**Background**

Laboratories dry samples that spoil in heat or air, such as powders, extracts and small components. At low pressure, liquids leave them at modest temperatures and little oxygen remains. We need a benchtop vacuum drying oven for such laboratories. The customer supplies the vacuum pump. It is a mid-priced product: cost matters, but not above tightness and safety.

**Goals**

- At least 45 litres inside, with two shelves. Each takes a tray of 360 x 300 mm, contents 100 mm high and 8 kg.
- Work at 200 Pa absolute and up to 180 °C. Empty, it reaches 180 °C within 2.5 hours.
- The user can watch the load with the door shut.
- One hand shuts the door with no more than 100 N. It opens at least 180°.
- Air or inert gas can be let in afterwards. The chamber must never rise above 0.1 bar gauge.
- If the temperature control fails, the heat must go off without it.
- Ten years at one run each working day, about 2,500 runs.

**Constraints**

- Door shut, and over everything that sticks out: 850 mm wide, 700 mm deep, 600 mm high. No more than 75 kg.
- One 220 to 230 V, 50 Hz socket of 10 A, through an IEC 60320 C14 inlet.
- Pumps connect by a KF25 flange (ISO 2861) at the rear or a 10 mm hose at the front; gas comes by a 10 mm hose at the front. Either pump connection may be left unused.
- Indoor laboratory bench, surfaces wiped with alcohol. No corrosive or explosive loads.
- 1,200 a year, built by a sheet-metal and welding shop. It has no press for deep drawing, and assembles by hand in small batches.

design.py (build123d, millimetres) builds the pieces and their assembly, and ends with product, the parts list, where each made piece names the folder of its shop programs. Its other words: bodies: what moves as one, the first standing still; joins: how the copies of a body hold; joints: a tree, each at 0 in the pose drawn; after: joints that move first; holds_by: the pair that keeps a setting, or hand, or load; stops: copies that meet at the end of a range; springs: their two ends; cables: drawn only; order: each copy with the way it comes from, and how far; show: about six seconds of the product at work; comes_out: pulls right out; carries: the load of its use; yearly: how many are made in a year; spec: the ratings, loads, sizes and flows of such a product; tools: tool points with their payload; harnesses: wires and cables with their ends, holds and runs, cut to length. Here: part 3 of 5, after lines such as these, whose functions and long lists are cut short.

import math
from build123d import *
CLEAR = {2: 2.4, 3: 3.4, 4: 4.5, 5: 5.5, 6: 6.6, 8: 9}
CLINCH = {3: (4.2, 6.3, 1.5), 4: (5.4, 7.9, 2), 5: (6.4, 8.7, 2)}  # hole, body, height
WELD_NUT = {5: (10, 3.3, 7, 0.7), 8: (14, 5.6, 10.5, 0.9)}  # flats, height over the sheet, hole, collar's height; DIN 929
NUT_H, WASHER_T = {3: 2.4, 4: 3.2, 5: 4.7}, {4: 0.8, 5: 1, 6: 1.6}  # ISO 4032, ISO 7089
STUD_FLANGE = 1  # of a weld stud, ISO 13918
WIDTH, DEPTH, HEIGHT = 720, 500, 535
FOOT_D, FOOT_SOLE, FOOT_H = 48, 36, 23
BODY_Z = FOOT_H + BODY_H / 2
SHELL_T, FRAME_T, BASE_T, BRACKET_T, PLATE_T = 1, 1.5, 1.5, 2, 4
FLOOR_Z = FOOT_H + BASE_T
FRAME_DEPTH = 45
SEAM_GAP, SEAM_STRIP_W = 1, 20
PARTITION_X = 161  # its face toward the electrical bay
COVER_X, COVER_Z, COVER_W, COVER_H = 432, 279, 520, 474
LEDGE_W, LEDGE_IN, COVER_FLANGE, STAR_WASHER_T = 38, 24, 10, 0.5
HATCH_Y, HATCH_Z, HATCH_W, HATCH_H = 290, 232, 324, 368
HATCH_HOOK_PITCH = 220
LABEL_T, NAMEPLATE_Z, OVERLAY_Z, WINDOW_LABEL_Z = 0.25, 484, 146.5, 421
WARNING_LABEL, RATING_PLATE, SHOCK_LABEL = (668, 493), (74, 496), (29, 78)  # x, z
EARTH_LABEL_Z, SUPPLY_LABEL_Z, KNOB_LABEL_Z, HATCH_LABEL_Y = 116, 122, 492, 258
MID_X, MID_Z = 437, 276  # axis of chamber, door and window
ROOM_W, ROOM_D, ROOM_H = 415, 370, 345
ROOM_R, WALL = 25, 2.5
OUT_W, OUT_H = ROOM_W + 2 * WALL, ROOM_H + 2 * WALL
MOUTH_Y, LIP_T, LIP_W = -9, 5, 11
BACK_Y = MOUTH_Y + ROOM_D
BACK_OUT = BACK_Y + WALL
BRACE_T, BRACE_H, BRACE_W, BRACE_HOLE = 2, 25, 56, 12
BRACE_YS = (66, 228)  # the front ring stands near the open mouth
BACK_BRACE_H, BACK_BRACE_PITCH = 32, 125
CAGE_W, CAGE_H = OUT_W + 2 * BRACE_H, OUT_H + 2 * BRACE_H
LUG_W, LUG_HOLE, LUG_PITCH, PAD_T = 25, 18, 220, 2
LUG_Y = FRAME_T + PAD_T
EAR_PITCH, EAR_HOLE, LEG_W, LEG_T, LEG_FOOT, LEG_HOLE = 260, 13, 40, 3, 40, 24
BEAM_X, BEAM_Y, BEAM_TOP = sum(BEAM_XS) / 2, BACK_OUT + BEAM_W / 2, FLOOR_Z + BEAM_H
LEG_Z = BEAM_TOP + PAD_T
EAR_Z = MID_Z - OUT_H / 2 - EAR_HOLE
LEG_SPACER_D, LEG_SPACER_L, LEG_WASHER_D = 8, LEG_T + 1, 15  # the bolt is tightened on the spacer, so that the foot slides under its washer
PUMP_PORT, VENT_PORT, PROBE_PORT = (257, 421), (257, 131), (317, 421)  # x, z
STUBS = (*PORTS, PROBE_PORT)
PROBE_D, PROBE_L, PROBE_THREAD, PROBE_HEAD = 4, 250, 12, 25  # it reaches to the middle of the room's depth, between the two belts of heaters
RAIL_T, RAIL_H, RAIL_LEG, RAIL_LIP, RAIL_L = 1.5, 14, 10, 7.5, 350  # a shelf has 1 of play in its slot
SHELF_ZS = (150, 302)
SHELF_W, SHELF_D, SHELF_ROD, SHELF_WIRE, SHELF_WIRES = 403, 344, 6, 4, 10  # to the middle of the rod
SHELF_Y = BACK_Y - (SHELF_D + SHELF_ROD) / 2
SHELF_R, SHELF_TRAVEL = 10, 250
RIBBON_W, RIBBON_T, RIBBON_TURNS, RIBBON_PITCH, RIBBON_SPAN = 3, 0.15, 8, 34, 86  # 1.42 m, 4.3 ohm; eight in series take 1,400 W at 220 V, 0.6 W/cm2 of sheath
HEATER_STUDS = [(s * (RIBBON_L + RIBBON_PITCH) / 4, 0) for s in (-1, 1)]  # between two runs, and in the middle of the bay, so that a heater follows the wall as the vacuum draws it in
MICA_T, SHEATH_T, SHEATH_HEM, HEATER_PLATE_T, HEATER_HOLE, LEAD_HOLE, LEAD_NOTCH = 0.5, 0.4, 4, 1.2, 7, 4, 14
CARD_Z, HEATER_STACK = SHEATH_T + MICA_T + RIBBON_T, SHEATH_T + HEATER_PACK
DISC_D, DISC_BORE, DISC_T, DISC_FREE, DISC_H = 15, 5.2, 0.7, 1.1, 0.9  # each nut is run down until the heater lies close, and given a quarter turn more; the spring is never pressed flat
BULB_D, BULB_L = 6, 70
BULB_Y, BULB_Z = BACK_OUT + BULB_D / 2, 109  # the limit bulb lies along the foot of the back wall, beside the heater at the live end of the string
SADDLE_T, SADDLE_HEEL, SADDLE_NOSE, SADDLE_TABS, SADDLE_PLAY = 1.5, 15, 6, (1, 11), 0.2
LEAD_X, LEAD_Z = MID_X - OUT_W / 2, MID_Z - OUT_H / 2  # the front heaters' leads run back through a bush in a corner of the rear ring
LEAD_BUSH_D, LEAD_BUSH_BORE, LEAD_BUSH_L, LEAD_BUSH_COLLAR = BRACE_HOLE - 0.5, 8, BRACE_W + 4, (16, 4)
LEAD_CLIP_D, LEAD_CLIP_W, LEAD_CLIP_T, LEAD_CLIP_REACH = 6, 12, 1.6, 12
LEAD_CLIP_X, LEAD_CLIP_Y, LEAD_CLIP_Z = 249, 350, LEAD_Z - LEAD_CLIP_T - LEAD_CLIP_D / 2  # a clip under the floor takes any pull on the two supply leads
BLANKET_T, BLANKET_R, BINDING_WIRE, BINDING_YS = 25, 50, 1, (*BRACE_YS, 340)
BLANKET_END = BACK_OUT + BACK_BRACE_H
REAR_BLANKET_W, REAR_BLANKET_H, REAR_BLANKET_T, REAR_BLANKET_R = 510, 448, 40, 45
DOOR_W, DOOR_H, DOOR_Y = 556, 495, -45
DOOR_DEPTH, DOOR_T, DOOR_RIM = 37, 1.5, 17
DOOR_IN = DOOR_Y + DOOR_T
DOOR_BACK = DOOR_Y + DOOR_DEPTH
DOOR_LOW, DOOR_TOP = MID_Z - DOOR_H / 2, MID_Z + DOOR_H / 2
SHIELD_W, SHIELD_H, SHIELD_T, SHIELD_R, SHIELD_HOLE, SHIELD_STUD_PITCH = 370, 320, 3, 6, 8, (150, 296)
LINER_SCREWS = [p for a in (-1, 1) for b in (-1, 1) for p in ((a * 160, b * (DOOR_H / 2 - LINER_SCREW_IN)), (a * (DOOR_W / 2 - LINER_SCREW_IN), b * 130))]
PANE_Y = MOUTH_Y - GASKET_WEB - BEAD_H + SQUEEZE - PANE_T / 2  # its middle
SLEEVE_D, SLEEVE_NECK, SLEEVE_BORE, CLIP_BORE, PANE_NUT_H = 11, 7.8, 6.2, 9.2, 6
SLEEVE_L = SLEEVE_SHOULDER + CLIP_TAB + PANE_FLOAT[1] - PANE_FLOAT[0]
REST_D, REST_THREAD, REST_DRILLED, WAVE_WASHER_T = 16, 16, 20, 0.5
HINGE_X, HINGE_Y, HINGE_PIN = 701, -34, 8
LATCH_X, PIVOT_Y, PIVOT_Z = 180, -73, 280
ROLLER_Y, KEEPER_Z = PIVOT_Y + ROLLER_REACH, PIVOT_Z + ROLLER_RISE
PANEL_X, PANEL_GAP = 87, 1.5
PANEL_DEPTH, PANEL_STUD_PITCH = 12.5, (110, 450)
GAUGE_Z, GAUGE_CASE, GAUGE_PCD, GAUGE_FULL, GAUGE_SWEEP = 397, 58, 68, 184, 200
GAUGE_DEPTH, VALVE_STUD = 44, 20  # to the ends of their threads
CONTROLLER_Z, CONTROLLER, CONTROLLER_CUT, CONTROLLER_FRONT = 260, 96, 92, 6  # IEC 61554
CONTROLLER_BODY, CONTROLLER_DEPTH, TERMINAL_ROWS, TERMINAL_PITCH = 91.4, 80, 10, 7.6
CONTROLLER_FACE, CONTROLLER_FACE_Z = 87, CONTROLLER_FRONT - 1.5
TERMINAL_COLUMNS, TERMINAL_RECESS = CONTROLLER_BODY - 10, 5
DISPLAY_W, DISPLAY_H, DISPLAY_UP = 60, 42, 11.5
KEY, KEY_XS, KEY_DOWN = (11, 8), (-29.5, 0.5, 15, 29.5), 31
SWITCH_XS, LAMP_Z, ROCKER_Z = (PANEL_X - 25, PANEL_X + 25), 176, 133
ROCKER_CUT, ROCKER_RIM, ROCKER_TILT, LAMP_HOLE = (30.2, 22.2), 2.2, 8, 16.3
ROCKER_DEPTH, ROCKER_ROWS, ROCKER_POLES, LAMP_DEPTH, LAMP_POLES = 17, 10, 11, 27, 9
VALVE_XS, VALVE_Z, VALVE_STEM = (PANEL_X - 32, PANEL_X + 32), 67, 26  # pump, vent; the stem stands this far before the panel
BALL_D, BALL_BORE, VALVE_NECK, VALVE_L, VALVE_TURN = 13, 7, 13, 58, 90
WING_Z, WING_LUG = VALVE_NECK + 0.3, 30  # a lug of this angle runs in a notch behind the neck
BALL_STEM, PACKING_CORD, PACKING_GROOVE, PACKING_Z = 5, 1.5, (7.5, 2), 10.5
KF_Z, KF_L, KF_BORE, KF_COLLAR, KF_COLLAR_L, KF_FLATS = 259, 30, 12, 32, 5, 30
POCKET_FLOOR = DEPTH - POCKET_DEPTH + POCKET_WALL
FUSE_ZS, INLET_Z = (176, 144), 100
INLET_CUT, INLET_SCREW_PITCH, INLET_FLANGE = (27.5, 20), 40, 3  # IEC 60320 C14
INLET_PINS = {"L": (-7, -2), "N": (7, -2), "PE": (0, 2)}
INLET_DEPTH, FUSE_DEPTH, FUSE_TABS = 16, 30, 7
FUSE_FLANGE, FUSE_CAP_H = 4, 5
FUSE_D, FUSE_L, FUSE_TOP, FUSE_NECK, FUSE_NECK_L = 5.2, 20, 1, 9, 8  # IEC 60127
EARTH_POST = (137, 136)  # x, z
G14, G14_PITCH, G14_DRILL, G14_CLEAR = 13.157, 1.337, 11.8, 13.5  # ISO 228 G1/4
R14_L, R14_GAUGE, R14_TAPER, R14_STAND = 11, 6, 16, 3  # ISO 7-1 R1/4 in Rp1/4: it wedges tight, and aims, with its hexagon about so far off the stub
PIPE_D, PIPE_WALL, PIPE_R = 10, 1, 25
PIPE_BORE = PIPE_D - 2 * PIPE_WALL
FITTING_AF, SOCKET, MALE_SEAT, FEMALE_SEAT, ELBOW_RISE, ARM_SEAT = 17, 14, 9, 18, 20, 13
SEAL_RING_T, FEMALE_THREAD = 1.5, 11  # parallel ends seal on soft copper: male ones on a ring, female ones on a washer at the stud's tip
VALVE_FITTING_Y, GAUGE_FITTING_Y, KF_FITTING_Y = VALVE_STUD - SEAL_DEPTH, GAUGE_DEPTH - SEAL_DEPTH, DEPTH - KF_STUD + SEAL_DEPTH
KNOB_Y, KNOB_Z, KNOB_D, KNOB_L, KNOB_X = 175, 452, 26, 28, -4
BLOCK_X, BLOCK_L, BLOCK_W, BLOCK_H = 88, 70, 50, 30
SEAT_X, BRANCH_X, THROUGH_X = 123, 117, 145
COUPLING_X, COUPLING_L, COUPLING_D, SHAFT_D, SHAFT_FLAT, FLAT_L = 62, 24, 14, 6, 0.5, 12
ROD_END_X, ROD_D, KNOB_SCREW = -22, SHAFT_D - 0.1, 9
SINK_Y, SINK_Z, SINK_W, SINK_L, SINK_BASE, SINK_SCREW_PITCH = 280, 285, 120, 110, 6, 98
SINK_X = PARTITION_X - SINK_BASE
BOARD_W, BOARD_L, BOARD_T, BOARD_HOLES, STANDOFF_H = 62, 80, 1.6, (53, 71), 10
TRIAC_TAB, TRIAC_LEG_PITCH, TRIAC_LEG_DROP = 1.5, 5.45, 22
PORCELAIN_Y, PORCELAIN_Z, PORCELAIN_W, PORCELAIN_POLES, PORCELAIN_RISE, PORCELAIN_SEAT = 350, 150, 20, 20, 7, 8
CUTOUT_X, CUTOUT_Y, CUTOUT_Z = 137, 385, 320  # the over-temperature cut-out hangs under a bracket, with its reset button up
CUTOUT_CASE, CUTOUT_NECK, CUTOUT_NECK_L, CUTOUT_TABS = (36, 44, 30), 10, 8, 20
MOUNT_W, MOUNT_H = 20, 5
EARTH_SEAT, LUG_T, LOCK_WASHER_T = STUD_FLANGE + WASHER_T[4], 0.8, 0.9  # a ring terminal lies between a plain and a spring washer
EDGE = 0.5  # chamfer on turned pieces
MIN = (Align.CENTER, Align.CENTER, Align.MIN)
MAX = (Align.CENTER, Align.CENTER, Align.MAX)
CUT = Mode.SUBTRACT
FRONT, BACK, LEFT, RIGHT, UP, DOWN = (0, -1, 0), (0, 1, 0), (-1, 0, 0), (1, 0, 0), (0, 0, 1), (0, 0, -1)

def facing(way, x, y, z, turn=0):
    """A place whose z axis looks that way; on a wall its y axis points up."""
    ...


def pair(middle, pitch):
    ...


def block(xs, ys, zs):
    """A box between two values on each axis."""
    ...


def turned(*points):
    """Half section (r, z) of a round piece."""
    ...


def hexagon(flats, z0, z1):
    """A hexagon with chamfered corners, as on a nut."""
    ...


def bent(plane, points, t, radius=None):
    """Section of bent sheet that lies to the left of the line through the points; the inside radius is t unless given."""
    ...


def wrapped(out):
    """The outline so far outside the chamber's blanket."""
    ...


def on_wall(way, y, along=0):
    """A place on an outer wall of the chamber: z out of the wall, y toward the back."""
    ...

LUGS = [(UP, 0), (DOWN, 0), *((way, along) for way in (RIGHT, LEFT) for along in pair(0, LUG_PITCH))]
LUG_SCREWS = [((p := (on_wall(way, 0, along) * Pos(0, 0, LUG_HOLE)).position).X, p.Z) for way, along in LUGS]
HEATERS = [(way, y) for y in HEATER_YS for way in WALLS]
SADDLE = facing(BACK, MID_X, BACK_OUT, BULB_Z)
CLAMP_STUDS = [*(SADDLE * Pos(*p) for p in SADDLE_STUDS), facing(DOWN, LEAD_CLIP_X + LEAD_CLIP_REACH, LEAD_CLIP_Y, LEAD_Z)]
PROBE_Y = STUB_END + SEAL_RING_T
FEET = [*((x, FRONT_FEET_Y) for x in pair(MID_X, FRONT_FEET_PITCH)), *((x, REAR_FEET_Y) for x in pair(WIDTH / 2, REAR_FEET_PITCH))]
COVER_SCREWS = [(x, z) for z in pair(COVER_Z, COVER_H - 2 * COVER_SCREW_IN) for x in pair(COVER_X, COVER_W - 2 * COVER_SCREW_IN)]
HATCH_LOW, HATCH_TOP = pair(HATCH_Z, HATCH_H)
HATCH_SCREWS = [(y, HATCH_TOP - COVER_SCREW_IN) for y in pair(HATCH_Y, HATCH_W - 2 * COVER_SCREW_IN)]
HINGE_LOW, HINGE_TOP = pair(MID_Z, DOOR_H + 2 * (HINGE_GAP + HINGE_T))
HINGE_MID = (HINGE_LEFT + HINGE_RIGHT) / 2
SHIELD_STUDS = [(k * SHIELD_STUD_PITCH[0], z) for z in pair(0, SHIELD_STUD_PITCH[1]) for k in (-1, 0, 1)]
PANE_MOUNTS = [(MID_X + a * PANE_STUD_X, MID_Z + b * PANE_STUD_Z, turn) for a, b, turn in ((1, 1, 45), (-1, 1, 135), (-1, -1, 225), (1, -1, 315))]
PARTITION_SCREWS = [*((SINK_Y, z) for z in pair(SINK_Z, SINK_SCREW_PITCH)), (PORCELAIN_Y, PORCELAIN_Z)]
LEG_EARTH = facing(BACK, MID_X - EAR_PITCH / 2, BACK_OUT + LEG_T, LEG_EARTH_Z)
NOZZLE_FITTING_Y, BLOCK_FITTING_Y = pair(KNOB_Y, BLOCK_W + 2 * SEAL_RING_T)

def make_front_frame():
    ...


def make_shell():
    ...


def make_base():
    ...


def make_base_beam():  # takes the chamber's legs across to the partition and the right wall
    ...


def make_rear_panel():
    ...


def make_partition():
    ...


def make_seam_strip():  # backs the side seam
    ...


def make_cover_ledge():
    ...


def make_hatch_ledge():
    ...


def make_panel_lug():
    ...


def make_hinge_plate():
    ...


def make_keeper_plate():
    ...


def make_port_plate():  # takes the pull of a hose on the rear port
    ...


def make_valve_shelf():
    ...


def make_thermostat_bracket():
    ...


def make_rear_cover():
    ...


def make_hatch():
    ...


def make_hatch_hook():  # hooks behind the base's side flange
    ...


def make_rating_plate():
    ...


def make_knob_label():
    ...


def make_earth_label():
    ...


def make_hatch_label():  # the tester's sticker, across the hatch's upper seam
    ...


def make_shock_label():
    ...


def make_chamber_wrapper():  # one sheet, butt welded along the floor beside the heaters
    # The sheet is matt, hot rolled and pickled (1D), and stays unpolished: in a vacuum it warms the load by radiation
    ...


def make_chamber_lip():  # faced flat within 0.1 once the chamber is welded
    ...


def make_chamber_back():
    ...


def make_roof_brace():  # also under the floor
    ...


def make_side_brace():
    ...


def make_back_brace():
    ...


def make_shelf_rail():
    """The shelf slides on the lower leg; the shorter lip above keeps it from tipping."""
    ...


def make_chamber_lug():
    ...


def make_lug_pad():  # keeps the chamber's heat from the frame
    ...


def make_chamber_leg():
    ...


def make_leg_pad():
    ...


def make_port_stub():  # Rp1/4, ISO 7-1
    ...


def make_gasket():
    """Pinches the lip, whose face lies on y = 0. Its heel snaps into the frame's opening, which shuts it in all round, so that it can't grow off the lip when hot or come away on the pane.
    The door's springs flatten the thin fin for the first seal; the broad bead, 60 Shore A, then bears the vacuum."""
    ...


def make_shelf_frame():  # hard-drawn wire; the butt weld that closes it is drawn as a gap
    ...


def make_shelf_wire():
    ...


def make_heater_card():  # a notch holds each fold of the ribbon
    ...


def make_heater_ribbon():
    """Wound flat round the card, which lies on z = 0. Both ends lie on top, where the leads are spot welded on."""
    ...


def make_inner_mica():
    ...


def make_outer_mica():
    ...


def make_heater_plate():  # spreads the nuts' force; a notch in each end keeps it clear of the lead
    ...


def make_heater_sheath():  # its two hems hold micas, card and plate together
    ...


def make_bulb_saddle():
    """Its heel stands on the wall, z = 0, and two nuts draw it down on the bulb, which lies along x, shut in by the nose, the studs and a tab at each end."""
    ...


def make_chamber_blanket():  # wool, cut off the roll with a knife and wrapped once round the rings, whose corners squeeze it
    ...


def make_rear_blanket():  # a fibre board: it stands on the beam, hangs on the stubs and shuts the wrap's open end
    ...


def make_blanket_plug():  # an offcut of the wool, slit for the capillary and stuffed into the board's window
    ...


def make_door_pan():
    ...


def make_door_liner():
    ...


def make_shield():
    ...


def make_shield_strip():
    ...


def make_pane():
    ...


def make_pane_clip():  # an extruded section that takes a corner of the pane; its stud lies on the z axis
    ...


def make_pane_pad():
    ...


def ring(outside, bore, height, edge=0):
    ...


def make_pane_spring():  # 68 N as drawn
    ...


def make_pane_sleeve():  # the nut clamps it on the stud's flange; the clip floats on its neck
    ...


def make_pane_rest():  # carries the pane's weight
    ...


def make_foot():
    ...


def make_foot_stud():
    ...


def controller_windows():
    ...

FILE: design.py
def clamp_pawls():
    """Where the mounting frame's two tongues catch in the controller's case."""
    return [block(pair(0, 20), (s * (CONTROLLER_BODY / 2 - 0.5), s * CONTROLLER_BODY / 2), (-FRAME_T - 28, -FRAME_T - 26)) for s in (-1, 1)]


def make_controller_case():
    with BuildPart() as case:
        Box(CONTROLLER, CONTROLLER, CONTROLLER_FRONT, align=MIN)
        chamfer(case.edges().group_by(Axis.Z)[-1], 1.5)
        with Locations((0, 0, CONTROLLER_FACE_Z)):
            Box(CONTROLLER_FACE, CONTROLLER_FACE, 2, align=MIN, mode=CUT)
        Box(CONTROLLER_BODY, CONTROLLER_BODY, CONTROLLER_DEPTH, align=MAX)
        with Locations((0, 0, -CONTROLLER_DEPTH)):
            with GridLocations(TERMINAL_COLUMNS, TERMINAL_PITCH, 2, TERMINAL_ROWS):
                Box(10, TERMINAL_PITCH - 0.9, TERMINAL_RECESS, align=MIN, mode=CUT)
                Cylinder(1.5, 10, align=MIN, mode=CUT)
        add(clamp_pawls(), mode=CUT)
    return case.part


def make_controller_face():
    with BuildPart() as face:
        Box(CONTROLLER_FACE, CONTROLLER_FACE, 1, align=MIN)
        extrude(controller_windows(), 1, mode=CUT)
    return face.part


def make_controller_display():
    with BuildPart() as display:
        Box(DISPLAY_W, DISPLAY_H, 0.8, align=MIN)
    return display.part


def make_controller_key():
    with BuildPart() as key:
        with BuildSketch():
            RectangleRounded(*KEY, 1)
        extrude(amount=1.6)
        fillet(key.edges().group_by(Axis.Z)[-1], 0.5)
    return key.part


def make_controller_clamp():
    with BuildPart() as clamp:
        with Locations((0, 0, -FRAME_T)):
            Box(CONTROLLER_BODY + 3.4, CONTROLLER_BODY + 3.4, 10, align=MAX)
            Box(CONTROLLER_BODY / 2, CONTROLLER_BODY + 2.8, 28, align=MAX)
            Box(CONTROLLER_BODY, CONTROLLER_BODY, 28, align=MAX, mode=CUT)
        add(clamp_pawls())
    return clamp.part


def make_controller_terminals():
    with BuildPart() as terminals:
        with Locations((0, 0, TERMINAL_RECESS - CONTROLLER_DEPTH)):
            with GridLocations(TERMINAL_COLUMNS, TERMINAL_PITCH, 2, TERMINAL_ROWS):
                Box(7, TERMINAL_PITCH - 1.2, 1, align=MAX)
                Cylinder(2.5, 3, align=MAX)
                Cylinder(1.5, 5, align=MIN)
    return terminals.part


def make_lamp_body():
    with BuildPart() as body:
        revolve(turned((0, -36), (8, -36), (8, 0), (9.5, 0), (9.5, 4), (9, 5), (8, 5), (8, 2), (0, 2)), Axis.Z)
        with Locations((0, 0, -36)):
            with GridLocations(18, 0, 2, 1):
                Box(16, 10, 9, align=MIN, mode=CUT)
        with Locations((0, 0, -LAMP_DEPTH)):
            with GridLocations(LAMP_POLES, 0, 2, 1):
                Cylinder(2.3, 4, align=MAX)  # terminal screws
    return body.part


def make_lamp_lens():
    with BuildPart() as lens:
        with Locations((0, 0, 2)):
            Cylinder(8, 4.5, align=MIN)
        fillet(lens.edges().group_by(Axis.Z)[-1], 1.2)
    return lens.part


def make_rocker_housing():
    long, wide, depth = *ROCKER_CUT, ROCKER_DEPTH
    with BuildPart() as housing:
        with BuildSketch():
            RectangleRounded(32, 26, 1)
        extrude(amount=ROCKER_RIM)
        chamfer(housing.edges().group_by(Axis.Z)[-1], 0.5)
        Box(long - 0.3, wide - 0.3, depth, align=MAX)
        with BuildSketch(Plane.XZ):  # snap wedges
            Polygon((long / 2 - 0.2, -11), (long / 2 + 0.55, -2), (long / 2 - 0.2, -1.8), align=None)
            mirror(about=Plane.YZ)
        extrude(amount=5, both=True)
        with Locations((0, 0, -5.7)):
            Box(long - 4.3, wide - 2.7, 10, align=MIN, mode=CUT)
        with Locations(facing(FRONT, 0, 0, ROCKER_RIM / 2)):
            Cylinder(0.65, wide - 0.8, mode=CUT)
        with Locations((ROCKER_ROWS / 2, 0, -depth)):
            with GridLocations(ROCKER_ROWS, ROCKER_POLES, 2, 2):
                Box(0.8, 6.3, 9, align=MAX)
    return housing.part


def make_rocker():
    r, wide, top = ROCKER_CUT[0] / 2 - 2.3, ROCKER_CUT[1], ROCKER_RIM / 2 + 0.3
    rise = r * math.tan(math.radians(ROCKER_TILT))
    with BuildPart() as rocker:
        with BuildSketch(Plane.XZ):
            Circle(r)
            Polygon((0, top), (-r, top + rise), (-r, -2), (r, -2), (r, top + rise), align=None, mode=Mode.INTERSECT)
        extrude(amount=wide / 2 - 1.5, both=True)
        Cylinder(0.6, wide - 0.9, rotation=(90, 0, 0))
    return rocker.part


def neck_sector(angle, play=0):
    """A part of the rim of a ball valve's neck, from where the shut handle's lug begins."""
    inner, outer, low = BALL_D / 2 - 1.8 - play, BALL_D / 2 + play, WING_Z - 2 - play
    with BuildPart() as sector:
        revolve(Rot(0, 0, 90 - (VALVE_TURN + WING_LUG) / 2) * turned((inner, low), (outer, low), (outer, WING_Z), (inner, WING_Z)), Axis.Z, angle)
    return sector.part


def make_valve_body():
    barbs = [p for z in (43, 48, 53) for p in ((4.6, z), (5.4, z))]
    notch = neck_sector(WING_LUG + VALVE_TURN, 0.2)
    with BuildPart() as body:
        with BuildSketch(Plane.XZ):
            Polygon((0, -VALVE_STUD), (G14 / 2 - 1, -VALVE_STUD), (G14 / 2, 1 - VALVE_STUD), (G14 / 2, 0), (9, 0), (9, 14), (10.5, 14), (10.5, 40), (4.6, 40), *barbs, (4.6, VALVE_L), (0, VALVE_L), align=None)
            fillet(vertices().sort_by_distance((10.5, 40))[0], 5)
        revolve(axis=Axis.Z)
        add(hexagon(21, 0, 7))
        with Locations(facing(BACK, 0, 0, VALVE_STEM, 180)):
            Cylinder(BALL_D / 2, VALVE_NECK, align=MIN)
            add(notch, mode=CUT)
            Cylinder(BALL_STEM / 2 + 0.05, VALVE_NECK, align=MIN, mode=CUT)
            with Locations((0, 0, PACKING_Z)):
                Cylinder(PACKING_GROOVE[0] / 2, PACKING_GROOVE[1], mode=CUT)  # for the stem's O-ring
        with Locations((0, 0, VALVE_STEM)):
            Cylinder(BALL_D / 2 + 0.2, BALL_D + 1, mode=CUT)
        Hole(BALL_BORE / 2)
    return body.part


def make_valve_seat():
    with BuildPart() as seat:
        with Locations((0, 0, 3.5)):
            add(ring(BALL_D + 0.4, BALL_BORE, BALL_D / 2 - 3))
        Sphere(BALL_D / 2, mode=CUT)
    return seat.part


def make_valve_ball():  # its stem is upright and its bore across the line
    with BuildPart() as ball:
        Sphere(BALL_D / 2)
        Cylinder(BALL_STEM / 2, VALVE_NECK + 2, align=MIN)
        Box(3.5, 3.5, 25, align=MIN)
        with Locations((0, 0, 25)):
            Cylinder(3.2, 2, align=MIN)  # the handle's screw
        Cylinder(BALL_BORE / 2, 2 * BALL_D, rotation=(0, 90, 0), mode=CUT)
    return ball.part


def make_wing_handle():
    with BuildPart() as handle:
        revolve(turned((0, WING_Z), (8.3, WING_Z), (8.3, 18), (7, 20), (6.5, 28), (0, 28)), Axis.Z)
        fillet(handle.edges().group_by(Axis.Z)[-1], 2)
        add(neck_sector(WING_LUG))
        with BuildSketch(Plane.XZ):
            Polygon((4, 17), (20, 22.5), (19.5, 30), (16, 33), (4, 26.5), align=None)
            fillet(vertices().filter_by(lambda v: v.X > 10), 2.5)
            mirror(about=Plane.YZ)
        extrude(amount=2, both=True)
        Cylinder(BALL_STEM / 2, VALVE_NECK + 2, align=MIN, mode=CUT)
        Box(3.5, 3.5, 25, align=MIN, mode=CUT)
        with Locations((0, 0, 25)):
            Cylinder(3.5, 5, align=MIN, mode=CUT)
    return handle.part


def tube_end(seat):
    """The nut of a compression fitting; the tube's end lies on z = seat."""
    with BuildPart() as end:
        Cylinder(7, seat + 1, align=MIN)
        add(hexagon(FITTING_AF, seat + 1, seat + SOCKET))
    return end.part


def tube_room(start, seat):
    with BuildPart() as room:
        revolve(turned((0, start), (PIPE_BORE / 2, start), (PIPE_BORE / 2, seat), (PIPE_D / 2, seat), (PIPE_D / 2, seat + SOCKET), (0, seat + SOCKET)), Axis.Z)
    return room.part


def make_male_connector():
    with BuildPart() as fitting:
        add([hexagon(FITTING_AF, 0, 6), tube_end(MALE_SEAT)])
        revolve(turned((0, -10), (G14 / 2 - 1, -10), (G14 / 2, -9), (G14 / 2, 0), (0, 0)), Axis.Z)
        add(tube_room(-10, MALE_SEAT), mode=CUT)
    return fitting.part


def make_female_connector():
    with BuildPart() as fitting:
        add([hexagon(FITTING_AF, 0, 14), tube_end(FEMALE_SEAT)])
        add(tube_room(0, FEMALE_SEAT), mode=CUT)
        Cylinder(G14 / 2, FEMALE_THREAD, align=MIN, mode=CUT)
    return fitting.part


def make_elbow():  # R1/4 taper, ISO 7-1, set with PTFE paste for 260 C
    arm, room = tube_end(ARM_SEAT), tube_room(0, ARM_SEAT)
    tip, root = ((G14 + (along - R14_GAUGE) / R14_TAPER) / 2 for along in (1, R14_L))
    with BuildPart() as fitting:
        add(hexagon(FITTING_AF, 0, 6))
        revolve(turned((0, -R14_L), (tip - 1, -R14_L), (tip, 1 - R14_L), (root, 0), (0, 0)), Axis.Z)
        Box(15, 15, ELBOW_RISE + 7.5, align=MIN)
        with Locations(facing(RIGHT, 0, 0, ELBOW_RISE)):
            add(arm)
            add(room, mode=CUT)
        with Locations((0, 0, ELBOW_RISE + 5)):
            Cylinder(PIPE_BORE / 2 + 0.25, 40, align=MAX, mode=CUT)
    return fitting.part


def make_tee():
    arm, room = tube_end(ARM_SEAT), tube_room(0, ARM_SEAT)
    with BuildPart() as fitting:
        Box(15, 15, 15)
        with Locations(*[facing(way, 0, 0, 0) for way in (FRONT, BACK, UP)]):
            add(arm)
        Sphere(PIPE_BORE / 2 + 2, mode=CUT)
        with Locations(*[facing(way, 0, 0, 0) for way in (FRONT, BACK, UP)]):
            add(room, mode=CUT)
    return fitting.part


def make_dust_cap():
    with BuildPart() as cap:
        revolve(turned((0, 0), (20, 0), (20, -3.1), (19.6, -3.3), (20, -5), (21, -5), (21, 0.5), (20.5, 1), (0, 1)), Axis.Z)
    return cap.part


def make_knob():
    with BuildPart() as knob:
        Cylinder(KNOB_D / 2 - 1, KNOB_L, align=MIN)
        with Locations((0, 0, KNOB_L)):
            Cylinder(KNOB_D / 2, 10, align=MAX)
            chamfer(knob.edges().group_by(Axis.Z)[-1], 1)
            with PolarLocations(KNOB_D / 2 + 0.4, 18):
                Cylinder(1.2, 10, align=MAX, mode=CUT)
            Cylinder(KNOB_D / 2 - 3.5, 0.5, align=MAX, mode=CUT)
        Cylinder(SHAFT_D / 2, KNOB_X - ROD_END_X, align=MIN, mode=CUT)
        with Locations(facing(FRONT, 0, 0, KNOB_SCREW)):
            Cylinder(4 / 2, KNOB_D, align=MIN, mode=CUT)
    return knob.part


def make_probe():  # its sheath is welded into a G1/4 fitting, whose shoulder lies on z = 0
    with BuildPart() as probe:
        Cylinder(PROBE_D / 2, PROBE_L, align=MAX)
        fillet(probe.edges().group_by(Axis.Z)[0], 1)
        revolve(turned((0, -PROBE_THREAD), (G14 / 2 - 1, -PROBE_THREAD), (G14 / 2, 1 - PROBE_THREAD), (G14 / 2, 0), (0, 0)), Axis.Z)
        add(hexagon(19, 0, 7))
        Cylinder(7.5 / 2, PROBE_HEAD, align=MIN)
    return probe.part


def make_thermostat_bulb():
    with BuildPart() as bulb:
        Cylinder(BULB_D / 2, BULB_L)
        chamfer(bulb.edges().filter_by(GeomType.CIRCLE), 1)
    return bulb.part


def make_lead_bush():
    collar, high = LEAD_BUSH_COLLAR
    with BuildPart() as bush:
        Cylinder(LEAD_BUSH_D / 2, LEAD_BUSH_L, align=MAX)
        Cylinder(collar / 2, high, align=MIN)
        Hole(LEAD_BUSH_BORE / 2)
        mouths = bush.edges().group_by(Axis.Z)
        fillet(mouths[0] + mouths[-1], 0.8)
    return bush.part


def make_lead_clip():  # the leads run along y through the origin; band and lining are drawn in one
    outside = LEAD_CLIP_D / 2 + LEAD_CLIP_T
    with BuildPart() as clip:
        with BuildSketch(Plane.XZ):
            Circle(outside)
            with Locations((0, -outside)):
                Rectangle(LEAD_CLIP_REACH + LEAD_CLIP_W / 2, LEAD_CLIP_T, align=Align.MIN)
            Circle(LEAD_CLIP_D / 2, mode=CUT)
        extrude(amount=LEAD_CLIP_W / 2, both=True)
        fillet(clip.edges().filter_by(Axis.Z).group_by(Axis.X)[-1], 3)
        with Locations((LEAD_CLIP_REACH, 0)):
            Hole(6.4 / 2)  # the stud's flange passes
    return clip.part


def make_cutout():  # neck, reset button and tabs in one with the case
    with BuildPart() as cutout:
        Box(*CUTOUT_CASE, align=MAX)
        fillet(cutout.edges().filter_by(Axis.Z), 3)
        Cylinder(CUTOUT_NECK / 2, CUTOUT_NECK_L, align=MIN)
        Cylinder(4 / 2, CUTOUT_NECK_L + 5, align=MIN)
        with Locations((0, 0, -CUTOUT_CASE[2])):
            with GridLocations(CUTOUT_TABS, CUTOUT_TABS, 2, 2):
                Box(6.3, 0.8, 9, align=MAX)
    return cutout.part

def make_binding_wire():  # its twisted ends are left off
    with BuildPart() as loop:
        with BuildSketch(Plane.XZ):
            with Locations((CAGE_W / 2 + BLANKET_T + BINDING_WIRE / 2, 0)):
                Circle(BINDING_WIRE / 2)
        sweep(path=wrapped(BINDING_WIRE / 2).wire())
    return loop.part


def make_neck_packing():  # soft fibre wound round the chamber's neck, as the blanket squeezes it; it shuts the hot space off from the frame
    with BuildPart() as felt:
        with BuildSketch(Plane.XZ.offset(-FRAME_T)):
            with Locations((MID_X, MID_Z)):
                Rectangle(CAGE_W, CAGE_H)
                RectangleRounded(OUT_W, OUT_H, ROOM_R + WALL, mode=CUT)
        extrude(amount=FRAME_T + BRACE_W / 2 - BRACE_YS[0])
        with Locations(*[on_wall(way, 0, along) for way, along in LUGS]):
            Box(LUG_W, 2 * (LUG_Y + LUG_W), BRACE_H, align=MIN, mode=CUT)
    return felt.part


def make_inlet():
    flange, behind = INLET_FLANGE, INLET_DEPTH
    with BuildPart() as inlet:
        with BuildSketch():
            Polygon((-26.5, 0), (-14.5, -12), (14.5, -12), (26.5, 0), (14.5, 12), (-14.5, 12), align=None)
            fillet(vertices(), 4)
        extrude(amount=flange)
        with BuildSketch():
            RectangleRounded(INLET_CUT[0] - 0.4, INLET_CUT[1] - 0.4, 2.3)
        extrude(amount=-behind)
        with BuildSketch(Plane.XY.offset(flange)):
            Polygon((-12.3, -8.3), (12.3, -8.3), (12.3, 3.3), (7.3, 8.3), (-7.3, 8.3), (-12.3, 3.3), align=None)
        extrude(amount=-16.5, mode=CUT)
        with Locations(*[(x, y, -behind) for x, y in INLET_PINS.values()]):
            Box(2, 4, behind + 1.5, align=MIN)
            Box(0.8, 6.3, 8, align=MAX)
        with Locations(*[(x, 0, flange) for x in pair(0, INLET_SCREW_PITCH)]):
            CounterSinkHole(CLEAR[3] / 2, 6.72 / 2, flange, 90)
    return inlet.part


def make_fuse_holder():
    with BuildPart() as holder:
        revolve(turned((0, -FUSE_DEPTH), (5, -FUSE_DEPTH), (5, -12), (6, -12), (6, 0), (10, 0), (10, FUSE_FLANGE), (0, FUSE_FLANGE)), Axis.Z)
        chamfer(holder.edges().group_by(Axis.Z)[-1], 1)
        with Locations((0, 0, FUSE_FLANGE)):
            Hole(FUSE_NECK / 2, FUSE_NECK_L + 2)
        with Locations((0, 0, FUSE_TOP)):
            Cylinder(FUSE_D / 2 + 0.1, FUSE_L, align=MAX, mode=CUT)
        with Locations((0, 0, -FUSE_DEPTH)):
            with GridLocations(FUSE_TABS, 0, 2, 1):
                Box(0.8, 4.8, 8, align=MAX)
    return holder.part


def make_fuse_cap():
    with BuildPart() as cap:
        with Locations((0, 0, FUSE_FLANGE)):
            Cylinder(7.5, FUSE_CAP_H, align=MIN)
            Cylinder(FUSE_NECK / 2, FUSE_NECK_L, align=MAX)
        chamfer(cap.edges().group_by(Axis.Z)[-1], 1)
        with Locations((0, 0, FUSE_FLANGE + FUSE_CAP_H)):
            Box(1.4, 10, 3, mode=CUT)
        with Locations((0, 0, FUSE_TOP)):
            Cylinder(FUSE_D / 2, FUSE_L, align=MAX, mode=CUT)
    return cap.part


def make_fuse_link():
    end = 5
    with BuildPart() as link:
        Cylinder(FUSE_D / 2 - 0.2, FUSE_L, align=MAX)
        with Locations((0, 0, 0), (0, 0, end - FUSE_L)):
            Cylinder(FUSE_D / 2, end, align=MAX)
    return link.part


def make_porcelain_clamp():  # one pole: a brass tunnel along y with two screws
    with BuildPart() as clamp:
        Box(7, PORCELAIN_W - 4, 7)
        with GridLocations(0, PORCELAIN_W / 2, 1, 2):
            Cylinder(2.2, 8, align=MIN)
            with Locations((0, 0, 8)):
                Box(5, 0.8, 1, align=MAX, mode=CUT)
        with Locations(facing(FRONT, 0, 0, 0)):
            Hole(2.2)
    return clamp.part


def make_porcelain_block():
    high = 18
    with BuildPart() as body:
        with BuildSketch():
            RectangleRounded(PORCELAIN_POLES + 14, PORCELAIN_W, 2)
        extrude(amount=high)
        with Locations((0, 0, high)):
            CounterBoreHole(CLEAR[4] / 2, 4.3, high - PORCELAIN_SEAT)
            with GridLocations(PORCELAIN_POLES, PORCELAIN_W / 2, 2, 2):
                Hole(2.5, high - PORCELAIN_RISE)
        with Locations(*[(x, 0, PORCELAIN_RISE) for x in pair(0, PORCELAIN_POLES)]):
            Box(7, PORCELAIN_W, 7, mode=CUT)
    return body.part


def make_triac():
    leg = 0.6
    with BuildPart() as triac:
        add(block(pair(0, 15.3), (-16.5, 4.2), (0, TRIAC_TAB)))
        add(block(pair(0, 15.3), (-16.5, -4), (0, 4.5)))
        Hole(4.1 / 2)
        for x in (-TRIAC_LEG_PITCH, 0, TRIAC_LEG_PITCH):
            extrude(bent(Plane.YZ.offset(x), [(-TRIAC_LEG_DROP - leg / 2, STANDOFF_H + BOARD_T + 1), (-TRIAC_LEG_DROP - leg / 2, 2.7), (-16, 2.7)], leg), 0.65, both=True)
    return triac.part


def make_standoff():
    with BuildPart() as standoff:
        add(hexagon(5.5, 0, STANDOFF_H))
        Cylinder(3 / 2, 5, align=MAX)
        with Locations((0, 0, STANDOFF_H)):
            Hole(3 / 2, 6)
    return standoff.part


def grommet(hole, inside):
    lip = 1.5
    bore, groove, rim = inside / 2, hole / 2, hole / 2 + lip
    with BuildPart() as body:
        revolve(turned((bore, lip), (rim, lip), (rim, 0), (groove, 0), (groove, -SHELL_T), (rim, -SHELL_T), (rim, -SHELL_T - lip), (bore, -SHELL_T - lip)), Axis.Z)
        fillet(body.edges().filter_by(GeomType.CIRCLE).group_by(SortBy.RADIUS)[-1], 0.6)
    return body.part


def make_tie_mount():  # a four-way saddle on an adhesive foot
    foot = 1.8
    with BuildPart() as mount:
        with BuildSketch():
            RectangleRounded(MOUNT_W, MOUNT_W, 2)
        extrude(amount=foot)
        Box(MOUNT_W / 2, MOUNT_W / 2, MOUNT_H, align=MIN)
        with Locations((0, 0, foot)):
            with PolarLocations(0, 2, 0, 180):
                Box(MOUNT_W, 4.5, 1.8, align=MIN, mode=CUT)
    return mount.part


# ---- Standard fasteners

def shank(d, length, point=None):
    tip, cone = point or (0.39 * d, 0.12 * d)
    return turned((0, 0), (0, -length), (tip, -length), (d / 2, cone - length), (d / 2, 0))


def pan_screw(d, length, tapping=False):
    head, high = {3: (5.6, 2.4), 3.5: (6.6, 2.9), 4: (8, 3.1), 5: (9.5, 3.7), 6: (12, 4.6)}[d]
    with BuildPart() as screw:
        Cylinder(head / 2, high, align=MIN)
        fillet(screw.edges().group_by(Axis.Z)[-1], 0.55 * high)
        revolve(shank(d, length, (0.1 * d, 0.8 * d) if tapping else None), Axis.Z)
        with Locations((0, 0, high)):
            with PolarLocations(0, 2, 0, 180):
                Box(0.5 * head, 0.12 * head, 0.55 * high, align=MAX, mode=CUT)
    return screw.part


def socket(flats, top, depth):
    with BuildPart() as key:
        with BuildSketch(Plane.XY.offset(top)):
            RegularPolygon(flats / 2, 6, major_radius=False)
        extrude(amount=-depth)
    return key.part


def countersunk_screw(d, length):
    with BuildPart() as screw:
        revolve(shank(d, length), Axis.Z)
        Cone(d / 2, 1.12 * d, 0.62 * d, align=MAX)
        add(socket((d + 1) / 2, 0, 0.4 * d), mode=CUT)
    return screw.part


def cap_screw(length):  # M5
    with BuildPart() as screw:
        Cylinder(8.5 / 2, 5, align=MIN)
        chamfer(screw.edges().group_by(Axis.Z)[-1], 0.4)
        revolve(shank(5, length), Axis.Z)
        add(socket(4, 5, 2.75), mode=CUT)
    return screw.part


def hex_bolt(length):  # M5
    with BuildPart() as bolt:
        add(hexagon(8, 0, 3.5))
        revolve(shank(5, length), Axis.Z)
    return bolt.part


def set_screw(length):  # M4
    with BuildPart() as screw:
        revolve(shank(4, length), Axis.Z)
        add(socket(2, 0, 1.6), mode=CUT)
    return screw.part


def nut(d, flats, high):
    with BuildPart() as body:
        add(hexagon(flats, 0, high))
        Hole(d / 2)
    return body.part


def weld_nut(d):
    flats, high, hole, collar = WELD_NUT[d]
    with BuildPart() as body:
        add(hexagon(flats, 0, high))
        Cylinder(hole / 2 - 0.05, collar, align=MAX)
        Hole(d / 2)
    return body.part


def hex_nut(d):
    return nut(d, {3: 5.5, 4: 7, 5: 8}[d], NUT_H[d])


def washer(d):
    return ring(*{4: (9, 4.3), 5: (10, 5.3), 6: (12, 6.4)}[d], WASHER_T[d])


def make_lock_washer():  # M4
    return ring(7.6, 4.1, LOCK_WASHER_T)


def make_disc_spring():  # as the nut squeezes it
    bore, rim, land, rise = DISC_BORE / 2, DISC_D / 2, 0.5, DISC_H - DISC_T
    with BuildPart() as disc:
        revolve(turned((bore, rise), (rim - land, 0), (rim, 0), (rim, DISC_T), (bore + land, DISC_H), (bore, DISC_H)), Axis.Z)
    return disc.part


def make_pane_nut():
    with BuildPart() as body:
        Cylinder(4.7, PANE_NUT_H, align=MIN)
        fillet(body.edges().group_by(Axis.Z)[-1], 1)
        add(hexagon(10, 0, PANE_NUT_H - 1.5))
        Hole(6 / 2)
    return body.part


def make_shield_nut():  # M4, with a nylon ring
    with BuildPart() as body:
        Cylinder(6.6 / 2, 5, align=MIN)
        fillet(body.edges().group_by(Axis.Z)[-1], EDGE)
        add(hexagon(7, 0, NUT_H[4]))
        Hole(4 / 2)
    return body.part


def make_dome_nut():
    with BuildPart() as body:
        Cylinder(3.8, 10, align=MIN)
        fillet(body.edges().group_by(Axis.Z)[-1], 3.6)
        add(hexagon(8, 0, 4))
        Cylinder(5 / 2, 6, align=MIN, mode=CUT)
    return body.part


def clinch_nut(d):
    hole, body_d, high = CLINCH[d]
    with BuildPart() as body:
        Cylinder(body_d / 2, high, align=MIN)
        Cylinder(hole / 2, 0.9, align=MAX)
        Hole(d / 2)
    return body.part


def weld_stud(d, length):
    flange, neck = d / 2 + 0.75, 0.44 * d
    with BuildPart() as stud:
        revolve(turned((0, 0), (flange, 0), (flange, STUD_FLANGE - 0.25), (flange - 0.25, STUD_FLANGE), (neck, STUD_FLANGE), (neck, 2), (d / 2, 2), (d / 2, length - 0.4), (d / 2 - 0.4, length), (0, length)), Axis.Z)
    return stud.part


def dowel(d, length):
    with BuildPart() as pin:
        Cylinder(d / 2, length, align=MIN)
        chamfer(pin.edges().filter_by(GeomType.CIRCLE), 0.1 * d)
    return pin.part


def o_ring(bore, cord):
    with BuildPart() as seal:
        Torus((bore + cord) / 2, cord / 2)
    return seal.part


def copies(piece, places):
    return [place * piece for place in places]


if __name__ == "__main__":
    heaters = [on_wall(way, y) for way, y in HEATERS]
    heater_studs = [heater * Pos(*p) for heater in heaters for p in HEATER_STUDS]
    clamp_seats = [place * Pos(0, 0, high) for place, high in zip(CLAMP_STUDS, (BULB_D + SADDLE_T, BULB_D + SADDLE_T, LEAD_CLIP_T + WASHER_T[4]))]
    probe = facing(BACK, PROBE_PORT[0], PROBE_Y, PROBE_PORT[1])
    legs = pair(MID_X, EAR_PITCH)
    floor, rear_in = FLOOR_Z, DEPTH - SHELL_T
    wire_ys = [SHELF_Y - SHELF_D / 2 + (k + 1) * (SHELF_D - SHELF_R) / SHELF_WIRES for k in range(SHELF_WIRES)]  # the last wire bears under the rails when the shelf is drawn out
    shield_studs = [facing(BACK, MID_X + x, DOOR_IN, MID_Z + z) for x, z in SHIELD_STUDS]
    pane_studs = [facing(BACK, x, DOOR_IN, z) for x, z, turn in PANE_MOUNTS]
    clips = [facing(FRONT, x, PANE_Y, z, turn) for x, z, turn in PANE_MOUNTS]
    hinge_blocks = [facing(UP, HINGE_X, HINGE_Y, DOOR_LOW + DOOR_T, 90), facing(DOWN, HINGE_X, HINGE_Y, DOOR_TOP - DOOR_T, -90)]
    gauge = facing(FRONT, PANEL_X, 0, GAUGE_Z)
    controller = facing(FRONT, PANEL_X, 0, CONTROLLER_Z)
    controller_face = controller * Pos(0, 0, CONTROLLER_FACE_Z)
    lamps = [facing(FRONT, x, -LABEL_T, LAMP_Z) for x in SWITCH_XS]
    rockers = [facing(FRONT, x, -LABEL_T, ROCKER_Z, 90) for x in SWITCH_XS]
    balls = [Pos(x, -VALVE_STEM, VALVE_Z) for x in VALVE_XS]
    porcelain = facing(LEFT, PARTITION_X, PORCELAIN_Y, PORCELAIN_Z)
    earth_post = facing(BACK, EARTH_POST[0], DEPTH, EARTH_POST[1])
    sink = facing(LEFT, SINK_X, SINK_Y, SINK_Z)
    board_holes = [sink * Pos(x, y) for x in pair(0, BOARD_HOLES[0]) for y in pair(0, BOARD_HOLES[1])]
    stop_valve = lambda x: facing(LEFT, x, KNOB_Y, KNOB_Z)
    on_flat = lambda x: facing(DOWN, x, KNOB_Y, KNOB_Z - SHAFT_D / 2 + SHAFT_FLAT - 5)
    cover_screws = [facing(BACK, x, DEPTH, z) for x, z in COVER_SCREWS]
    hatch_screws = [facing(LEFT, 0, y, z) for y, z in HATCH_SCREWS]
    leg_bolts = [*(facing(BACK, x, BACK_OUT + LEG_T, EAR_Z) for x in legs), *(Pos(x, BACK_OUT + LEG_HOLE, LEG_Z + LEG_SPACER_L) for x in legs)]
    female_ends = [*(facing(BACK, x, VALVE_FITTING_Y, VALVE_Z) for x in VALVE_XS), facing(FRONT, PANEL_X, KF_FITTING_Y, KF_Z), facing(BACK, PANEL_X, GAUGE_FITTING_Y, GAUGE_Z)]
    male_ends = [*(facing(BACK, x, BLOCK_FITTING_Y, KNOB_Z) for x in (THROUGH_X, BRANCH_X)), facing(FRONT, THROUGH_X, NOZZLE_FITTING_Y, KNOB_Z)]
    fuses = [facing(BACK, PANEL_X, POCKET_FLOOR, z) for z in FUSE_ZS]
    nut_m4, screw_m4 = hex_nut(4), pan_screw(4, 8)

    assembly = Compound(children=[
        Location() * make_front_frame(),  # Front frame-1
        Location() * make_shell(),  # Shell-1
        Location() * make_base(),  # Base-1
        Pos(BEAM_X, BEAM_Y, floor) * make_base_beam(),  # Base beam-1
        Location() * make_rear_panel(),  # Rear panel-1
        Location() * make_partition(),  # Partition-1
        *copies(make_seam_strip(), [facing(way, x, FRAME_DEPTH + SEAM_STRIP_W / 2, BODY_Z) for way, x in ((RIGHT, SHELL_T), (LEFT, WIDTH - SHELL_T))]),  # Seam strip
        facing(FRONT, COVER_X, rear_in, COVER_Z + COVER_H / 2) * make_cover_ledge(),  # Cover ledge-1
        facing(RIGHT, SHELL_T, HATCH_Y, HATCH_TOP) * make_hatch_ledge(),  # Hatch ledge-1
        *copies(make_panel_lug(), [facing(BACK, x, PANEL_DEPTH, z, turn) for z, turn in ((FOOT_H + FRAME_T, 0), (HEIGHT - FRAME_T, 180)) for x in pair(PANEL_X, PANEL_STUD_PITCH[0])]),  # Panel lug
        *copies(make_hinge_plate(), [facing(BACK, HINGE_X + HINGE_MID, FRAME_T, z, turn) for z, turn in ((HINGE_LOW, 0), (HINGE_TOP, 180))]),  # Hinge plate
        facing(BACK, LATCH_X, FRAME_T, KEEPER_Z) * make_keeper_plate(),  # Keeper plate-1
        facing(FRONT, PANEL_X, rear_in, KF_Z) * make_port_plate(),  # Port plate-1
        Pos(PARTITION_X, KNOB_Y, KNOB_Z - BLOCK_H / 2) * make_valve_shelf(),  # Valve shelf-1
        Pos(PARTITION_X, CUTOUT_Y, CUTOUT_Z) * make_thermostat_bracket(),  # Thermostat bracket-1
        *copies(weld_nut(8), [*(Pos(x, y, floor) for x, y in FEET), facing(BACK, LATCH_X, FRAME_T + PLATE_T, KEEPER_Z)]),  # Weld nut
        *copies(clinch_nut(4), [facing(FRONT, x, rear_in - t, z) for (x, z), t in zip(COVER_SCREWS, (BASE_T, BASE_T, FRAME_T, FRAME_T))]),  # Cover nut
        *copies(clinch_nut(4), [facing(RIGHT, SHELL_T + FRAME_T, y, z) for y, z in HATCH_SCREWS]),  # Hatch nut
        *copies(clinch_nut(4), [facing(RIGHT, PARTITION_X + SHELL_T, y, z) for y, z in PARTITION_SCREWS]),  # Partition nut
        *copies(clinch_nut(5), [facing(DOWN, x, BACK_OUT + LEG_HOLE, BEAM_TOP - BASE_T) for x in legs]),  # Base nut
        *copies(make_foot(), [Pos(x, y, FOOT_H) for x, y in FEET]),  # Foot
        *copies(make_foot_stud(), [Pos(x, y, FOOT_H) for x, y in FEET]),  # Foot stud
        facing(BACK, COVER_X, DEPTH, COVER_Z) * make_rear_cover(),  # Rear cover-1
        *copies(screw_m4, [place * Pos(0, 0, STAR_WASHER_T) for place in cover_screws]),  # Cover screw
        facing(LEFT, 0, HATCH_Y, HATCH_Z) * make_hatch(),  # Hatch-1
        *copies(make_hatch_hook(), [Pos(SHELL_T, y, HATCH_LOW + 4) for y in pair(HATCH_Y, HATCH_HOOK_PITCH)]),  # Hatch hook
        *copies(screw_m4, [place * Pos(0, 0, STAR_WASHER_T) for place in hatch_screws]),  # Hatch screw
        *copies(ring(8, 4.3, STAR_WASHER_T), cover_screws + hatch_screws),  # Star washer
        facing(BACK, RATING_PLATE[0], DEPTH, RATING_PLATE[1]) * make_rating_plate(),  # Rating plate-1
        facing(BACK, SHOCK_LABEL[0], DEPTH, SHOCK_LABEL[1]) * make_shock_label(),  # Shock label-1
        facing(BACK, EARTH_POST[0], DEPTH, EARTH_LABEL_Z) * make_earth_label(),  # Earth label-1
        facing(LEFT, 0, KNOB_Y, KNOB_LABEL_Z) * make_knob_label(),  # Knob label-1
        facing(LEFT, 0, HATCH_LABEL_Y, HATCH_TOP) * make_hatch_label(),  # Hatch label-1

        Pos(MID_X, MOUTH_Y + LIP_T, MID_Z) * make_chamber_wrapper(),  # Chamber wrapper-1
        Pos(MID_X, MOUTH_Y, MID_Z) * make_chamber_lip(),  # Chamber lip-1
        facing(FRONT, MID_X, BACK_OUT, MID_Z) * make_chamber_back(),  # Chamber back-1
        *copies(make_roof_brace(), [on_wall(way, y) for way in (UP, DOWN) for y in BRACE_YS]),  # Roof brace
        *copies(make_side_brace(), [on_wall(way, y) for way in (RIGHT, LEFT) for y in BRACE_YS]),  # Side brace
        *copies(make_back_brace(), [facing(BACK, MID_X, BACK_OUT, z) for z in pair(MID_Z, BACK_BRACE_PITCH)]),  # Back brace
        *copies(make_shelf_rail(), [facing(way, x, MOUTH_Y + ROOM_D / 2, z - SHELF_ROD / 2 - RAIL_T + RAIL_H / 2) for z in SHELF_ZS for way, x in zip((LEFT, RIGHT), pair(MID_X, ROOM_W - 2 * RAIL_LEG))]),  # Shelf rail
        *copies(make_chamber_lug(), [on_wall(way, LUG_Y, along) for way, along in LUGS]),  # Chamber lug
        *copies(make_lug_pad(), [on_wall(way, LUG_Y, along) * facing(FRONT, 0, 0, LUG_HOLE) for way, along in LUGS]),  # Lug pad
        *copies(pan_screw(5, 12), [facing(FRONT, x, 0, z) for x, z in LUG_SCREWS]),  # Lug screw
        *copies(weld_nut(5), [*(facing(BACK, x, LUG_Y + WALL, z) for x, z in LUG_SCREWS), *(facing(FRONT, x, BACK_Y, EAR_Z) for x in legs)]),  # Chamber nut
        *copies(make_port_stub(), [facing(BACK, x, BACK_OUT, z) for x, z in STUBS]),  # Port stub
        *copies(make_chamber_leg(), [Pos(x, BACK_OUT, LEG_Z) for x in legs]),  # Chamber leg
        *copies(make_leg_pad(), [Pos(x, BACK_OUT + LEG_HOLE, BEAM_TOP) for x in legs]),  # Leg pad
        *copies(ring(LEG_SPACER_D, 5.3, LEG_SPACER_L), [Pos(x, BACK_OUT + LEG_HOLE, LEG_Z) for x in legs]),  # Leg spacer
        *copies(ring(LEG_WASHER_D, 5.3, WASHER_T[5]), leg_bolts),  # Leg washer
        *copies(hex_bolt(12), [place * Pos(0, 0, WASHER_T[5]) for place in leg_bolts]),  # Leg bolt
        LEG_EARTH * facing(DOWN, 0, 0, -LEG_T) * clinch_nut(4),  # Leg nut-1
        LEG_EARTH * Pos(0, 0, LUG_T + LOCK_WASHER_T) * screw_m4,  # Chamber earth screw-1
        Pos(MID_X, MOUTH_Y, MID_Z) * make_gasket(),  # Gasket-1
        *copies(make_shelf_frame(), [Pos(MID_X, SHELF_Y, z) for z in SHELF_ZS]),  # Shelf frame
        *copies(make_shelf_wire(), [facing(RIGHT, MID_X, y, z + (SHELF_ROD + SHELF_WIRE) / 2) for z in SHELF_ZS for y in wire_ys]),  # Shelf wire

        *copies(make_heater_sheath(), heaters),  # Heater sheath
        *copies(make_inner_mica(), [place * Pos(0, 0, SHEATH_T) for place in heaters]),  # Inner mica
        *copies(make_heater_card(), [place * Pos(0, 0, CARD_Z) for place in heaters]),  # Heater card
        *copies(make_heater_ribbon(), [place * Pos(0, 0, CARD_Z) for place in heaters]),  # Heater ribbon
        *copies(make_outer_mica(), [place * Pos(0, 0, CARD_Z + MICA_T + RIBBON_T) for place in heaters]),  # Outer mica
        *copies(make_heater_plate(), [place * Pos(0, 0, HEATER_STACK - HEATER_PLATE_T) for place in heaters]),  # Heater plate
        *copies(weld_stud(5, 12), heater_studs),  # Heater stud
        *copies(make_disc_spring(), [place * Pos(0, 0, HEATER_STACK) for place in heater_studs]),  # Disc spring
        *copies(hex_nut(5), [place * Pos(0, 0, HEATER_STACK + DISC_H) for place in heater_studs]),  # Heater nut
        facing(BACK, LEAD_X, BRACE_YS[1] + BRACE_W / 2, LEAD_Z) * make_lead_bush(),  # Lead bush-1
        facing(DOWN, LEAD_CLIP_X, LEAD_CLIP_Y, LEAD_CLIP_Z) * make_lead_clip(),  # Lead clip-1
        CLAMP_STUDS[-1] * Pos(0, 0, LEAD_CLIP_T) * washer(4),  # Clip washer-1
        SADDLE * make_bulb_saddle(),  # Bulb saddle-1
        *copies(weld_stud(4, 16), CLAMP_STUDS),  # Clamp stud
        *copies(make_lock_washer(), clamp_seats),  # Clamp washer
        *copies(nut_m4, [place * Pos(0, 0, LOCK_WASHER_T) for place in clamp_seats]),  # Clamp nut
        probe * make_probe(),  # Probe-1
        facing(RIGHT, MID_X, BULB_Y, BULB_Z) * make_thermostat_bulb(),  # Thermostat bulb-1
        Pos(CUTOUT_X, CUTOUT_Y, CUTOUT_Z) * make_cutout(),  # Limit thermostat-1
        Pos(CUTOUT_X, CUTOUT_Y, CUTOUT_Z + FRAME_T) * nut(CUTOUT_NECK, 16, 5),  # Thermostat nut-1
        Pos(MID_X, 0, MID_Z) * make_chamber_blanket(),  # Chamber blanket-1
        *copies(make_binding_wire(), [facing(FRONT, MID_X, y, MID_Z) for y in BINDING_YS]),  # Binding wire
        facing(FRONT, MID_X, BLANKET_END + REAR_BLANKET_T, BEAM_TOP) * make_rear_blanket(),  # Rear blanket-1
        facing(FRONT, MID_X, BLANKET_END + REAR_BLANKET_T, BULB_Z) * make_blanket_plug(),  # Blanket plug-1
        Location() * make_neck_packing(),  # Neck packing-1

        Pos(MID_X, DOOR_Y, MID_Z) * make_door_pan(),  # Door pan-1
        facing(FRONT, MID_X, DOOR_BACK + SHELL_T, MID_Z) * make_door_liner(),  # Door liner-1
        *copies(pan_screw(3, 6), [facing(BACK, MID_X + x, DOOR_BACK + SHELL_T, MID_Z + z) for x, z in LINER_SCREWS]),  # Liner screw
        *copies(clinch_nut(3), [facing(FRONT, MID_X + x, DOOR_BACK - DOOR_T, MID_Z + z) for x, z in LINER_SCREWS]),  # Liner nut
        facing(BACK, MID_X, DOOR_IN, MID_Z) * make_shield(),  # Shield-1
        *copies(make_shield_strip(), [facing(BACK, MID_X, DOOR_IN + SHIELD_T, z) for z in pair(MID_Z, SHIELD_STUD_PITCH[1])]),  # Shield strip
        *copies(weld_stud(4, 12), shield_studs),  # Shield stud
        *copies(make_shield_nut(), [place * Pos(0, 0, SHIELD_T + DOOR_T) for place in shield_studs]),  # Shield nut
        facing(FRONT, MID_X, PANE_Y, MID_Z) * make_pane(),  # Pane-1
        *copies(make_pane_clip(), clips),  # Pane clip
        *copies(make_pane_pad(), clips),  # Pane pad
        *copies(weld_stud(6, 30), pane_studs),  # Pane stud
        *copies(make_pane_spring(), pane_studs),  # Pane spring
        *copies(make_pane_sleeve(), [place * Pos(0, 0, STUD_FLANGE) for place in pane_studs]),  # Pane sleeve
        *copies(washer(6), [place * Pos(0, 0, STUD_FLANGE + SLEEVE_L) for place in pane_studs]),  # Pane washer
        *copies(make_pane_nut(), [place * Pos(0, 0, STUD_FLANGE + SLEEVE_L + WASHER_T[6]) for place in pane_studs]),  # Pane nut
        Pos(MID_X, PANE_Y, DOOR_LOW + DOOR_T) * make_pane_rest(),  # Pane rest-1
        facing(DOWN, MID_X, PANE_Y, DOOR_LOW) * washer(6),  # Rest washer-1
        facing(DOWN, MID_X, PANE_Y, DOOR_LOW - WASHER_T[6]) * ring(12, 6.4, WAVE_WASHER_T),  # Wave washer-1
